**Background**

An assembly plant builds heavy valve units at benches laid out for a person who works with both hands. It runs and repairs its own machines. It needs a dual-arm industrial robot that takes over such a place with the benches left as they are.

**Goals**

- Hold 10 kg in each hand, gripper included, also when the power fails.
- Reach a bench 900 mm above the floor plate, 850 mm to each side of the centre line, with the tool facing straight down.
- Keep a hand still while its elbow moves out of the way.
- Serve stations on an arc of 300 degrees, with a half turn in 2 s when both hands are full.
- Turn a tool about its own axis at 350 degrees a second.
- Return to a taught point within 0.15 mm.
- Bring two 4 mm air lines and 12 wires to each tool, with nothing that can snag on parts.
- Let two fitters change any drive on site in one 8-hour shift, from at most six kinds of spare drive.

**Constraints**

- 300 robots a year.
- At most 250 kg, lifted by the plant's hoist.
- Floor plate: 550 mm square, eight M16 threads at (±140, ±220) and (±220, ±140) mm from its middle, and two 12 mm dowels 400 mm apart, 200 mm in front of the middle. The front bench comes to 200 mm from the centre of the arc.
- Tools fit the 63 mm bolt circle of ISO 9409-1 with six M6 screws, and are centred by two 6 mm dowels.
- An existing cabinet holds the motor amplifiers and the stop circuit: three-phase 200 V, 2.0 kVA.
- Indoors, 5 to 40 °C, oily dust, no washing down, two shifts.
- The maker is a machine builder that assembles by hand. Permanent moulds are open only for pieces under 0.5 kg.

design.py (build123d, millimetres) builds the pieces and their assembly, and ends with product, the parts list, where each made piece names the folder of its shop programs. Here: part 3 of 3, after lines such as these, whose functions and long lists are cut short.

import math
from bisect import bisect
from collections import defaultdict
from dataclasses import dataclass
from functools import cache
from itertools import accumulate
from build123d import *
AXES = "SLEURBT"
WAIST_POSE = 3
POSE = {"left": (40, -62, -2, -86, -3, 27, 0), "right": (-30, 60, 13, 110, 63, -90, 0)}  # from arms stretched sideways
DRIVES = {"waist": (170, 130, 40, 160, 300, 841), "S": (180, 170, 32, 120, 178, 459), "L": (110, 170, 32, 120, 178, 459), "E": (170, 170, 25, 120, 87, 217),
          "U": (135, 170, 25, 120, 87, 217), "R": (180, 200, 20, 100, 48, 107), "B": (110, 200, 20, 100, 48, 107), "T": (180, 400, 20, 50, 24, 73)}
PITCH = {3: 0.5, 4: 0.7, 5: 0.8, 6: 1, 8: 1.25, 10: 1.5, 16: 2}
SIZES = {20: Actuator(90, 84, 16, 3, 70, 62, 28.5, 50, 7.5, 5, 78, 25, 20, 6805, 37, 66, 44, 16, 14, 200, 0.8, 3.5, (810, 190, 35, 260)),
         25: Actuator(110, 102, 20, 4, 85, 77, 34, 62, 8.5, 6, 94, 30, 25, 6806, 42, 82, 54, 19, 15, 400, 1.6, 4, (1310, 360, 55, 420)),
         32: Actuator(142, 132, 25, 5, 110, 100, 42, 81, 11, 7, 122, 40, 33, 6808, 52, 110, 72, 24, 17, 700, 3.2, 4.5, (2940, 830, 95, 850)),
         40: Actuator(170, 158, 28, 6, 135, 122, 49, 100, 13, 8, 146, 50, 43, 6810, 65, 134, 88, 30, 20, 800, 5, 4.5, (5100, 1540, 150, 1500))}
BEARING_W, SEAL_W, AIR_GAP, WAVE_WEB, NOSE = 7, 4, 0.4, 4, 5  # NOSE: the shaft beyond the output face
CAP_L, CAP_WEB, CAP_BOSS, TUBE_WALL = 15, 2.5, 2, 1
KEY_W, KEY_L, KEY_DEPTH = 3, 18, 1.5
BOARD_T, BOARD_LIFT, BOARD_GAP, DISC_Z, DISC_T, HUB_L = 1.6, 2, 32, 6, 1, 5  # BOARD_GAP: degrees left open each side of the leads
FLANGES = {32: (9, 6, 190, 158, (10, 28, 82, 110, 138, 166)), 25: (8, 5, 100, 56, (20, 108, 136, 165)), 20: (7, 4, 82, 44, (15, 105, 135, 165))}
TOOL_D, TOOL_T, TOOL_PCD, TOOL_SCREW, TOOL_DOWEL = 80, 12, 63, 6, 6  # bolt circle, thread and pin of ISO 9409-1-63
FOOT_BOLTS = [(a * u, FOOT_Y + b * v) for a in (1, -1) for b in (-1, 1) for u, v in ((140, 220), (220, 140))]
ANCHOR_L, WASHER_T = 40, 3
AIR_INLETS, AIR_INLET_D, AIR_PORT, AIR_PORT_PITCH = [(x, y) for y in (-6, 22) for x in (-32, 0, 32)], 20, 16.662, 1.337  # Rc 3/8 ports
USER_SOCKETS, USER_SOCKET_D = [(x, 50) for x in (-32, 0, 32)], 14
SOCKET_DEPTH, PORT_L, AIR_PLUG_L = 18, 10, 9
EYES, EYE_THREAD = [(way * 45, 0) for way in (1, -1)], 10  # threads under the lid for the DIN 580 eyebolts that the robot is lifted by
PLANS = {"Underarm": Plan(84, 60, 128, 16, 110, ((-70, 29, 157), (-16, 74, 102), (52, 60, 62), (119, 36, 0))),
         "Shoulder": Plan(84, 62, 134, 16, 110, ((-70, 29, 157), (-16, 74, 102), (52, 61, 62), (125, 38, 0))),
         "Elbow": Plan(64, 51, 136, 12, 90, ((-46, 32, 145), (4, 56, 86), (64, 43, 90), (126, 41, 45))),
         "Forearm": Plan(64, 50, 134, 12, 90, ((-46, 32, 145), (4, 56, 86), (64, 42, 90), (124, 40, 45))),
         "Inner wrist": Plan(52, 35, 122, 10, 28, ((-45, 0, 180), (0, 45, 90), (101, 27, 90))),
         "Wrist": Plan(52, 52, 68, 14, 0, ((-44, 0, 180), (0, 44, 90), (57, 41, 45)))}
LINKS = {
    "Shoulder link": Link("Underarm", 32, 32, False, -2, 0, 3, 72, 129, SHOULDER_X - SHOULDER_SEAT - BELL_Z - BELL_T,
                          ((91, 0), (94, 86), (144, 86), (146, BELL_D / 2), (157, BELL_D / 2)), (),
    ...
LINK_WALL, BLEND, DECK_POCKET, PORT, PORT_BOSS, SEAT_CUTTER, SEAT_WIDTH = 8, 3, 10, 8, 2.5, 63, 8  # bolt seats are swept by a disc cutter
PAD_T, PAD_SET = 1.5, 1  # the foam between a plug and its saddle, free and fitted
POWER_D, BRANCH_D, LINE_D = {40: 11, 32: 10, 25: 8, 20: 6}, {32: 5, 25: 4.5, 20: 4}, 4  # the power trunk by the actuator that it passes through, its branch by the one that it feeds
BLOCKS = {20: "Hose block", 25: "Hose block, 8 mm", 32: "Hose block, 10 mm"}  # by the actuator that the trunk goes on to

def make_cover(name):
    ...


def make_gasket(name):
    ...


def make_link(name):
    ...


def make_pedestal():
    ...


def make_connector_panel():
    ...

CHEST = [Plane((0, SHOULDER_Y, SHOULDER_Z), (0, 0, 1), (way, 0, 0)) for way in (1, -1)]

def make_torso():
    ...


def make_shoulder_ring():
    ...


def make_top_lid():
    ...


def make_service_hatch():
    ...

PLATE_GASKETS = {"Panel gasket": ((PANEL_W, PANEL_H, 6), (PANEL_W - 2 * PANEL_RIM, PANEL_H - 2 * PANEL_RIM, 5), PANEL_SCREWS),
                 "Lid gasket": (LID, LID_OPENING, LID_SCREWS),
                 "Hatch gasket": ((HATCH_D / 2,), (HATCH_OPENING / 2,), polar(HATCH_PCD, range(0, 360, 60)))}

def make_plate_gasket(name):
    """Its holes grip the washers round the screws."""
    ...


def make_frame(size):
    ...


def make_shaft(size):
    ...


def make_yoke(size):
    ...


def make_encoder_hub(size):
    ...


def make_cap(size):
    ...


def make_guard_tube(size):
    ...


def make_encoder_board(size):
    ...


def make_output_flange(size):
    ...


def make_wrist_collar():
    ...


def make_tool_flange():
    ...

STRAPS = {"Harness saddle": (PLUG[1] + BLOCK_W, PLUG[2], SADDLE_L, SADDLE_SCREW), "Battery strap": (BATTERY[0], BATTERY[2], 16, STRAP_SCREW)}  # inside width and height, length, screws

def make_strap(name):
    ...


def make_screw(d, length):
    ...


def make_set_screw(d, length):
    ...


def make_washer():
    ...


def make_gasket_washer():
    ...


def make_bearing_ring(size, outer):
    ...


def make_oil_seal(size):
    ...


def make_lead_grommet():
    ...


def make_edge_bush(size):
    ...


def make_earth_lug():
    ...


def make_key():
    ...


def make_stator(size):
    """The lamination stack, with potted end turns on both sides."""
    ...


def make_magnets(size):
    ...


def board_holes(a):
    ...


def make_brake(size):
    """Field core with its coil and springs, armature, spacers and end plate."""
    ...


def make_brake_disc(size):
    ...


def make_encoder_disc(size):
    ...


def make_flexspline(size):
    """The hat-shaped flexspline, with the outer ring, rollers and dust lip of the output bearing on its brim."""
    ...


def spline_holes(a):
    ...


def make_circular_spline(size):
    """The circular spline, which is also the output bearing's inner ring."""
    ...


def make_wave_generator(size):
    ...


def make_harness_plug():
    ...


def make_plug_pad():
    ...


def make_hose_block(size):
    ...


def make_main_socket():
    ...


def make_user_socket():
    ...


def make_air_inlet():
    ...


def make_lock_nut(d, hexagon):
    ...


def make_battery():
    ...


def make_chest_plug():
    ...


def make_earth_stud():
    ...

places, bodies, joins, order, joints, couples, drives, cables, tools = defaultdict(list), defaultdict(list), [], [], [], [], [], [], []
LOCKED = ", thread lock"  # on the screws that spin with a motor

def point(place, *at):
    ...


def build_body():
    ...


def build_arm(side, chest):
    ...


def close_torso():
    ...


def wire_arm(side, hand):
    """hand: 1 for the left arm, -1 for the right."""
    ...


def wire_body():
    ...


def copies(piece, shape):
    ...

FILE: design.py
def piece_list():
    """What is made, with its folder, material and finish, and what is bought."""
    pieces = {}

    def made(name, material, finish, **more):
        pieces[name] = {"folder": name.lower().replace(" ", "_"), "material": material, "finish": finish, **more}

    def bought(name, what, material, finish, **more):
        pieces[name] = {"bought": what, "material": material, "finish": finish, **more}

    def threads(holes):
        return [{"male": False, "d": holes.d, "pitch": PITCH[holes.d], "from": point(spot, 0, 0, 0), "to": point(spot, 0, 0, -holes.thread)} for spot in holes.places()]

    def thread(male, d, pitch, start, end):
        return [{"male": male, "d": d, "pitch": pitch, "from": [0, 0, start], "to": [0, 0, end]}]

    white, blue = "#f1f1ec paint", "#1a5cb0 plastic"
    made("Pedestal", "cast iron", white)
    for name in ("Torso", *LINKS):
        made(name, "aluminium A356", white)
    for name in PLANS:
        made(name + " cover", "ABS", blue)
        made(name + " gasket", "rubber NBR", "black rubber")
    for name in ("Shoulder ring", "Top lid", "Service hatch"):
        made(name, "aluminium 5052-H32", white)
    made("Connector panel", "mild steel S235", "zinc steel")
    for name in PLATE_GASKETS:
        made(name, "rubber NBR", "black rubber")
    for name in STRAPS:
        made(name, "steel DC01", "zinc steel")
    made("Wrist collar", "aluminium 6061-T6", white)
    made("Tool flange", "steel C45", "nickel")
    for size in FLANGES:
        made(f"Output flange {size}", "aluminium 7075-T6", "aluminium")
    for size, a in SIZES.items():
        for name in ("Frame", "Encoder hub", "Rear cap"):
            made(f"{name} {size}", "aluminium 6061-T6", "aluminium")
        made(f"Hollow shaft {size}", "alloy steel 42CrMo4", "steel")
        made(f"Rotor yoke {size}", "steel C45", "steel")
        made(f"Guard tube {size}", "stainless steel 304", "stainless steel")
        made(f"Encoder board {size}", "FR4", "green")
        for part in ("outer", "inner"):
            pieces[f"Bearing {part} ring {size}"] = {"bought": f"BEARING {a.bearing}"} if a.bearing == 6805 else {"bought": f"ball bearing {a.bearing}-2RS, {a.shaft} x {a.bearing_d} x {BEARING_W}", "material": "bearing steel 100Cr6", "finish": "steel"}
        bought(f"Edge bush {size}", f"flanged edge bush for a {a.tube_d - 2 * TUBE_WALL} mm bore", "PA6", "ivory plastic")
        bought(f"Oil seal {size}", f"radial shaft seal {a.shaft} x {a.bearing_d} x {SEAL_W}, NBR", "rubber NBR", "black rubber")
        motor, brake = f"frameless servo motor {a.stator_d} x {a.stator_l}, 200 V {a.watts} W at 3000 rpm, 4500 rpm at most", f"spring-applied holding brake {a.brake_nm} N m, 24 V 8 W"
        bought(f"Motor stator {size}", motor, "steel", "copper", grams=a.grams[1])
        bought(f"Motor rotor magnets {size}", motor, "steel", "nickel", grams=a.grams[2])
        bought(f"Brake {size}", brake, "steel", "blackened steel", grams=round(0.9 * a.grams[3]), threads=threads(board_holes(a)))
        bought(f"Brake disc {size}", brake, "steel", "brown plastic", grams=round(0.1 * a.grams[3]))
        bought(f"Encoder disc {size}", f"reflective encoder code disc, 28 periods and an index track, {a.disc_d} x {a.shaft + 4} x {DISC_T}", "glass", "chrome")
    for size, ratio in sorted({drive[2:4] for drive in DRIVES.values()}):
        a, gear = SIZES[size], f"{size} i{ratio}"
        unit = f"strain wave reducer SHG-{size}-{ratio}, size {size}, {ratio}:1, with cross-roller output bearing sealed against dust"
        bought(f"Flexspline {gear}", unit, "steel", "steel", grams=round(0.47 * a.grams[0]))
        bought(f"Circular spline {gear}", unit, "steel", "blackened steel", grams=round(0.45 * a.grams[0]), threads=threads(spline_holes(a)))
        bought(f"Wave generator {gear}", unit, "steel", "steel", grams=round(0.08 * a.grams[0]))
    for name in places:
        if name.startswith("Screw"):
            pieces[name] = {"bought": "ISO4762 " + name.removesuffix(LOCKED).split()[1], "finish": "blackened steel" if "M16" in name or name == "Screw M4x12" else "zinc steel"}
    pieces.update({"Washer": {"bought": "ISO7089 M16"}, "Gasket washer": {"bought": "ISO7089 M4"}, "Set screw M3x4" + LOCKED: {"bought": "ISO4026 M3x4"}, "Grease plug": {"bought": f"ISO4026 M{PORT}x6"}})
    bought("Key", f"parallel key DIN 6885 A {KEY_W} x {KEY_W} x {KEY_L}", "steel C45", "steel")
    bought("Earth lug", "crimp flag terminal, ring for M3, 0.75 mm2", "copper", "nickel")
    # Only the leads of the link's own actuator part at a plug; the trunks run on through the block beside it
    bought("Harness plug", "keyed crimp plug and socket, 12 power and encoder poles for wires to 0.75 mm2, 250 V 10 A", "PA6", "ivory plastic", grams=8)
    bought("Plug pad", f"self-adhesive foam pad, {PAD_T} thick", "foam", "black rubber")
    bought("Lead grommet", "oval cable grommet for a 16 x 8 slot", "rubber EPDM", "black rubber")
    for size, name in BLOCKS.items():
        bought(name, f"slit cable grommet block, 4 x {LINE_D} mm and 1 x {POWER_D[size]} mm", "rubber EPDM", "black rubber")
    bought("Main socket", "rectangular industrial socket, keyed, 40 poles for wires to 0.75 mm2, 250 V 10 A, with a cable clamp behind", "aluminium A380", "grey paint", grams=90)
    bought("Air inlet", "bulkhead air fitting Rc 3/8 to 4 mm push-in", "brass", "nickel", grams=40, threads=thread(True, AIR_INLET_D, 1.5, 0, -11) + thread(False, AIR_PORT, AIR_PORT_PITCH, PORT_L, 0))
    bought("Air plug", "hexagon socket pipe plug R 3/8", "brass", "nickel", threads=thread(True, AIR_PORT, AIR_PORT_PITCH, 0, -AIR_PLUG_L))
    bought("Air inlet nut", "lock nut M20x1.5", "brass", "nickel", threads=thread(False, AIR_INLET_D, 1.5, 0, 4))
    bought("User socket", "round keyed 12-pole panel socket, with a cable clamp behind", "brass", "nickel", grams=15, threads=thread(True, USER_SOCKET_D, 1, 0, -11))
    bought("User socket nut", "lock nut M14x1", "brass", "nickel", threads=thread(False, USER_SOCKET_D, 1, 0, 4))
    bought("Encoder battery", "encoder backup pack, primary cells 3.6 V with fuse and diode", "PVC", "blue plastic", grams=40)
    bought("Chest plug", "blanking plug for a 26 mm hole", "rubber EPDM", "#f1f1ec plastic")
    bought("Earth stud", "earthing stud M10", "stainless steel 304", "stainless steel", threads=thread(True, 10, 1.5, 0, -15))
    return pieces


def show_move(seconds, waist, left, right):
    move = {f"{side} {axis}": angle - now for side, angles in zip(POSE, (left, right)) for axis, angle, now in zip(AXES, angles, POSE[side])}
    return {"move": {"waist": waist - WAIST_POSE, **move}, "seconds": seconds}


if __name__ == "__main__":
    build_body()
    for arm, shoulder in zip(POSE, CHEST):
        build_arm(arm, shoulder)
    close_torso()
    wire_arm("left", 1)
    wire_arm("right", -1)
    wire_body()
    assembly = Compound(children=[
        *copies("Pedestal", make_pedestal()),  # Pedestal
        *copies("Torso", make_torso()),  # Torso
        *copies("Shoulder link", make_link("Shoulder link")),  # Shoulder link
        *copies("Upper arm root", make_link("Upper arm root")),  # Upper arm root
        *copies("Upper arm end", make_link("Upper arm end")),  # Upper arm end
        *copies("Forearm root", make_link("Forearm root")),  # Forearm root
        *copies("Forearm end", make_link("Forearm end")),  # Forearm end
        *copies("Wrist housing", make_link("Wrist housing")),  # Wrist housing
        *copies("Underarm cover", make_cover("Underarm")),  # Underarm cover
        *copies("Underarm gasket", make_gasket("Underarm")),  # Underarm gasket
        *copies("Shoulder cover", make_cover("Shoulder")),  # Shoulder cover
        *copies("Shoulder gasket", make_gasket("Shoulder")),  # Shoulder gasket
        *copies("Elbow cover", make_cover("Elbow")),  # Elbow cover
        *copies("Elbow gasket", make_gasket("Elbow")),  # Elbow gasket
        *copies("Forearm cover", make_cover("Forearm")),  # Forearm cover
        *copies("Forearm gasket", make_gasket("Forearm")),  # Forearm gasket
        *copies("Inner wrist cover", make_cover("Inner wrist")),  # Inner wrist cover
        *copies("Inner wrist gasket", make_gasket("Inner wrist")),  # Inner wrist gasket
        *copies("Wrist cover", make_cover("Wrist")),  # Wrist cover
        *copies("Wrist gasket", make_gasket("Wrist")),  # Wrist gasket
        *copies("Shoulder ring", make_shoulder_ring()),  # Shoulder ring
        *copies("Top lid", make_top_lid()),  # Top lid
        *copies("Service hatch", make_service_hatch()),  # Service hatch
        *copies("Connector panel", make_connector_panel()),  # Connector panel
        *copies("Panel gasket", make_plate_gasket("Panel gasket")),  # Panel gasket
        *copies("Lid gasket", make_plate_gasket("Lid gasket")),  # Lid gasket
        *copies("Hatch gasket", make_plate_gasket("Hatch gasket")),  # Hatch gasket
        *copies("Harness saddle", make_strap("Harness saddle")),  # Harness saddle
        *copies("Battery strap", make_strap("Battery strap")),  # Battery strap
        *copies("Wrist collar", make_wrist_collar()),  # Wrist collar
        *copies("Tool flange", make_tool_flange()),  # Tool flange
        *copies("Output flange 32", make_output_flange(32)),  # Output flange 32
        *copies("Output flange 25", make_output_flange(25)),  # Output flange 25
        *copies("Output flange 20", make_output_flange(20)),  # Output flange 20
        *copies("Frame 20", make_frame(20)),  # Frame 20
        *copies("Encoder hub 20", make_encoder_hub(20)),  # Encoder hub 20
        *copies("Rear cap 20", make_cap(20)),  # Rear cap 20
        *copies("Hollow shaft 20", make_shaft(20)),  # Hollow shaft 20
        *copies("Rotor yoke 20", make_yoke(20)),  # Rotor yoke 20
        *copies("Guard tube 20", make_guard_tube(20)),  # Guard tube 20
        *copies("Encoder board 20", make_encoder_board(20)),  # Encoder board 20
        *copies("Bearing outer ring 20", make_bearing_ring(20, outer=True)),  # Bearing outer ring 20
        *copies("Bearing inner ring 20", make_bearing_ring(20, outer=False)),  # Bearing inner ring 20
        *copies("Edge bush 20", make_edge_bush(20)),  # Edge bush 20
        *copies("Oil seal 20", make_oil_seal(20)),  # Oil seal 20
        *copies("Motor stator 20", make_stator(20)),  # Motor stator 20
        *copies("Motor rotor magnets 20", make_magnets(20)),  # Motor rotor magnets 20
        *copies("Brake 20", make_brake(20)),  # Brake 20
        *copies("Brake disc 20", make_brake_disc(20)),  # Brake disc 20
        *copies("Encoder disc 20", make_encoder_disc(20)),  # Encoder disc 20
        *copies("Frame 25", make_frame(25)),  # Frame 25
        *copies("Encoder hub 25", make_encoder_hub(25)),  # Encoder hub 25
        *copies("Rear cap 25", make_cap(25)),  # Rear cap 25
        *copies("Hollow shaft 25", make_shaft(25)),  # Hollow shaft 25
        *copies("Rotor yoke 25", make_yoke(25)),  # Rotor yoke 25
        *copies("Guard tube 25", make_guard_tube(25)),  # Guard tube 25
        *copies("Encoder board 25", make_encoder_board(25)),  # Encoder board 25
        *copies("Bearing outer ring 25", make_bearing_ring(25, outer=True)),  # Bearing outer ring 25
        *copies("Bearing inner ring 25", make_bearing_ring(25, outer=False)),  # Bearing inner ring 25
        *copies("Edge bush 25", make_edge_bush(25)),  # Edge bush 25
        *copies("Oil seal 25", make_oil_seal(25)),  # Oil seal 25
        *copies("Motor stator 25", make_stator(25)),  # Motor stator 25
        *copies("Motor rotor magnets 25", make_magnets(25)),  # Motor rotor magnets 25
        *copies("Brake 25", make_brake(25)),  # Brake 25
        *copies("Brake disc 25", make_brake_disc(25)),  # Brake disc 25
        *copies("Encoder disc 25", make_encoder_disc(25)),  # Encoder disc 25
        *copies("Frame 32", make_frame(32)),  # Frame 32
        *copies("Encoder hub 32", make_encoder_hub(32)),  # Encoder hub 32
        *copies("Rear cap 32", make_cap(32)),  # Rear cap 32
        *copies("Hollow shaft 32", make_shaft(32)),  # Hollow shaft 32
        *copies("Rotor yoke 32", make_yoke(32)),  # Rotor yoke 32
        *copies("Guard tube 32", make_guard_tube(32)),  # Guard tube 32
        *copies("Encoder board 32", make_encoder_board(32)),  # Encoder board 32
        *copies("Bearing outer ring 32", make_bearing_ring(32, outer=True)),  # Bearing outer ring 32
        *copies("Bearing inner ring 32", make_bearing_ring(32, outer=False)),  # Bearing inner ring 32
        *copies("Edge bush 32", make_edge_bush(32)),  # Edge bush 32
        *copies("Oil seal 32", make_oil_seal(32)),  # Oil seal 32
        *copies("Motor stator 32", make_stator(32)),  # Motor stator 32
        *copies("Motor rotor magnets 32", make_magnets(32)),  # Motor rotor magnets 32
        *copies("Brake 32", make_brake(32)),  # Brake 32
        *copies("Brake disc 32", make_brake_disc(32)),  # Brake disc 32
        *copies("Encoder disc 32", make_encoder_disc(32)),  # Encoder disc 32
        *copies("Frame 40", make_frame(40)),  # Frame 40
        *copies("Encoder hub 40", make_encoder_hub(40)),  # Encoder hub 40
        *copies("Rear cap 40", make_cap(40)),  # Rear cap 40
        *copies("Hollow shaft 40", make_shaft(40)),  # Hollow shaft 40
        *copies("Rotor yoke 40", make_yoke(40)),  # Rotor yoke 40
        *copies("Guard tube 40", make_guard_tube(40)),  # Guard tube 40
        *copies("Encoder board 40", make_encoder_board(40)),  # Encoder board 40
        *copies("Bearing outer ring 40", make_bearing_ring(40, outer=True)),  # Bearing outer ring 40
        *copies("Bearing inner ring 40", make_bearing_ring(40, outer=False)),  # Bearing inner ring 40
        *copies("Edge bush 40", make_edge_bush(40)),  # Edge bush 40
        *copies("Oil seal 40", make_oil_seal(40)),  # Oil seal 40
        *copies("Motor stator 40", make_stator(40)),  # Motor stator 40
        *copies("Motor rotor magnets 40", make_magnets(40)),  # Motor rotor magnets 40
        *copies("Brake 40", make_brake(40)),  # Brake 40
        *copies("Brake disc 40", make_brake_disc(40)),  # Brake disc 40
        *copies("Encoder disc 40", make_encoder_disc(40)),  # Encoder disc 40
        *copies("Flexspline 20 i50", make_flexspline(20)),  # Flexspline 20 i50
        *copies("Circular spline 20 i50", make_circular_spline(20)),  # Circular spline 20 i50
        *copies("Wave generator 20 i50", make_wave_generator(20)),  # Wave generator 20 i50
        *copies("Flexspline 20 i100", make_flexspline(20)),  # Flexspline 20 i100
        *copies("Circular spline 20 i100", make_circular_spline(20)),  # Circular spline 20 i100
        *copies("Wave generator 20 i100", make_wave_generator(20)),  # Wave generator 20 i100
        *copies("Flexspline 25 i120", make_flexspline(25)),  # Flexspline 25 i120
        *copies("Circular spline 25 i120", make_circular_spline(25)),  # Circular spline 25 i120
        *copies("Wave generator 25 i120", make_wave_generator(25)),  # Wave generator 25 i120
        *copies("Flexspline 32 i120", make_flexspline(32)),  # Flexspline 32 i120
        *copies("Circular spline 32 i120", make_circular_spline(32)),  # Circular spline 32 i120
        *copies("Wave generator 32 i120", make_wave_generator(32)),  # Wave generator 32 i120
        *copies("Flexspline 40 i160", make_flexspline(40)),  # Flexspline 40 i160
        *copies("Circular spline 40 i160", make_circular_spline(40)),  # Circular spline 40 i160
        *copies("Wave generator 40 i160", make_wave_generator(40)),  # Wave generator 40 i160
        *copies("Washer", make_washer()),  # Washer
        *copies("Gasket washer", make_gasket_washer()),  # Gasket washer
        *copies("Grease plug", make_set_screw(PORT, 6)),  # Grease plug
        *copies("Key", make_key()),  # Key
        *copies("Earth lug", make_earth_lug()),  # Earth lug
        *copies("Harness plug", make_harness_plug()),  # Harness plug
        *copies("Plug pad", make_plug_pad()),  # Plug pad
        *copies("Lead grommet", make_lead_grommet()),  # Lead grommet
        *copies("Hose block", make_hose_block(20)),  # Hose block
        *copies("Hose block, 8 mm", make_hose_block(25)),  # Hose block, 8 mm
        *copies("Hose block, 10 mm", make_hose_block(32)),  # Hose block, 10 mm
        *copies("Main socket", make_main_socket()),  # Main socket
        *copies("Air inlet", make_air_inlet()),  # Air inlet
        *copies("Air plug", make_set_screw(AIR_PORT, AIR_PLUG_L)),  # Air plug
        *copies("Air inlet nut", make_lock_nut(AIR_INLET_D, 23)),  # Air inlet nut
        *copies("User socket", make_user_socket()),  # User socket
        *copies("User socket nut", make_lock_nut(USER_SOCKET_D, 17)),  # User socket nut
        *copies("Encoder battery", make_battery()),  # Encoder battery
        *copies("Chest plug", make_chest_plug()),  # Chest plug
        *copies("Earth stud", make_earth_stud()),  # Earth stud
        *copies("Screw M16x40", make_screw(16, 40)),  # Screw M16x40
        *copies("Screw M3x8", make_screw(3, 8)),  # Screw M3x8
        *copies("Screw M3x35", make_screw(3, 35)),  # Screw M3x35
        *copies("Screw M3x6", make_screw(3, 6)),  # Screw M3x6
        *copies("Screw M3x8, thread lock", make_screw(3, 8)),  # Screw M3x8, thread lock
        *copies("Screw M6x35", make_screw(6, 35)),  # Screw M6x35
        *copies("Screw M6x45", make_screw(6, 45)),  # Screw M6x45
        *copies("Screw M6x25", make_screw(6, 25)),  # Screw M6x25
        *copies("Screw M4x12", make_screw(4, 12)),  # Screw M4x12
        *copies("Screw M3x30", make_screw(3, 30)),  # Screw M3x30
        *copies("Screw M5x30", make_screw(5, 30)),  # Screw M5x30
        *copies("Screw M5x40", make_screw(5, 40)),  # Screw M5x40
        *copies("Screw M5x12", make_screw(5, 12)),  # Screw M5x12
        *copies("Screw M6x16", make_screw(6, 16)),  # Screw M6x16
        *copies("Screw M5x20", make_screw(5, 20)),  # Screw M5x20
        *copies("Screw M4x25", make_screw(4, 25)),  # Screw M4x25
        *copies("Screw M4x35", make_screw(4, 35)),  # Screw M4x35
        *copies("Screw M4x10", make_screw(4, 10)),  # Screw M4x10
        *copies("Screw M5x16", make_screw(5, 16)),  # Screw M5x16
        *copies("Screw M3x20", make_screw(3, 20)),  # Screw M3x20
        *copies("Screw M3x10", make_screw(3, 10)),  # Screw M3x10
        *copies("Screw M3x12", make_screw(3, 12)),  # Screw M3x12
        *copies("Set screw M3x4, thread lock", make_set_screw(3, 4)),  # Set screw M3x4, thread lock
    ])
    anchors = [f"Screw M16x{ANCHOR_L}-{k + 1}" for k in range(len(FOOT_BOLTS))]
    # Supply, all from the controller's cabinet through the four main sockets:
    # - 200 V three-phase servo output, one fused driver for each of the 15 motors, 2.0 kVA in all: power trunk, harness plug, motor lead.
    #   Rated and peak: waist 4.7 and 13 A, on two poles a phase; S and L 3.6 and 9.4 A; E and U 1.8 and 4.4 A; R, B and T 1.2 and 3.5 A.
    # - 24 V, 0.35 A for each brake, switched by the controller's brake outputs: power trunk, harness plug, brake lead.
    # - 5 V, 0.1 A and an RS-485 pair for each encoder board: signal trunk, harness plug, encoder lead; 3.6 V from the pack keeps the turn counts, with the sensors pulsed.
    # - The stop button is on the controller and its pendant: it cuts the servo outputs and the 24 V, and all brakes close.
    # - Each tool has 12 user wires and two 4 mm hoses; a third set ends at the service hatch.
    # - Earth: power trunk, harness plug, earth lead, the lug on each actuator's cap, and through its frame's bare flange the link that holds it.
    # The trunks and the user cable have no jacket: their cores lie loose and greased in a braided sleeve, so that each joint can twist them between its saddles.
    # Signal and user wires are twisted pairs, and the sleeve is taped up to the hole's size in each saddle's block and in the tool flange.
    # Power cores, fine-stranded copper in thin-wall ETFE (600 V, 150 C):
    # - Phases: waist, S and L 0.75 mm2; E and U 0.5 mm2; R, B and T 0.34 mm2. Earth 0.75 mm2. A pair of 0.14 mm2 for each brake.
    # - An arm's trunk: 11 mm through the waist (36 cores); 10 mm through S and L (31, 26); 8 mm through E and U (21, 16); 6 mm through R and B (11, 6).
    # - A branch has one actuator's three phases, earth and brake pair, in a sleeve: 5 mm for S and L, 4.5 mm for E and U, 4 mm for R and B.
    # - A motor's lead has its three phases: 4.5 mm for waist, S and L, 4 mm for E and U, 3.5 mm for R, B and T.
    # - Each arm's power socket takes 21 phases, 7 brakes, their joined returns and earth; the left one also the waist's motor and earth, the right one its brake.
    product = {
        "name": "Dual-arm 15-axis industrial robot",
        "yearly": 300,
        "pieces": piece_list(),
        "bodies": dict(bodies),
        "joins": joins,
        "joints": joints,  # the controller sets the ends of travel, and keeps the arms off each other and off the body
        "couples": couples,
        "drives": drives,
        "tools": tools,
        "cables": cables,
        "order": order,  # the harness is threaded joint by joint and crimped before its saddles go on; it isn't listed
        "show": [show_move(1.3, 40, (-15, -15, -55, -75, -40, 30, 45), (15, 15, 55, 75, 40, -30, -45)),
                 show_move(1.2, 80, (45, -60, 0, -55, -80, 60, 90), (-45, 60, 0, 55, 80, -60, -90)),
                 show_move(1.0, 80, (5, -55, -20, -65, -60, 70, 0), (-5, 55, 20, 65, 60, -70, 0)),
                 show_move(1.8, -95, (5, -55, -20, -65, -60, 70, 0), (-5, 55, 20, 65, 60, -70, 0)),
                 show_move(1.0, -95, (45, -60, 0, -55, -80, 60, -90), (-45, 60, 0, 55, 80, -60, 90)),
                 show_move(1.4, WAIST_POSE, *POSE.values())],
        "stands": False,
        "mounted": ["Pedestal-1", *anchors],
        "spec": {"grams": 220000, "volts": 200, "watts": 2000, "mates": [*([f"Tool flange-{k}", f"PCD {TOOL_PCD}"] for k in (1, 2)), ["Torso-1", f"M{EYE_THREAD}"]]},
    }
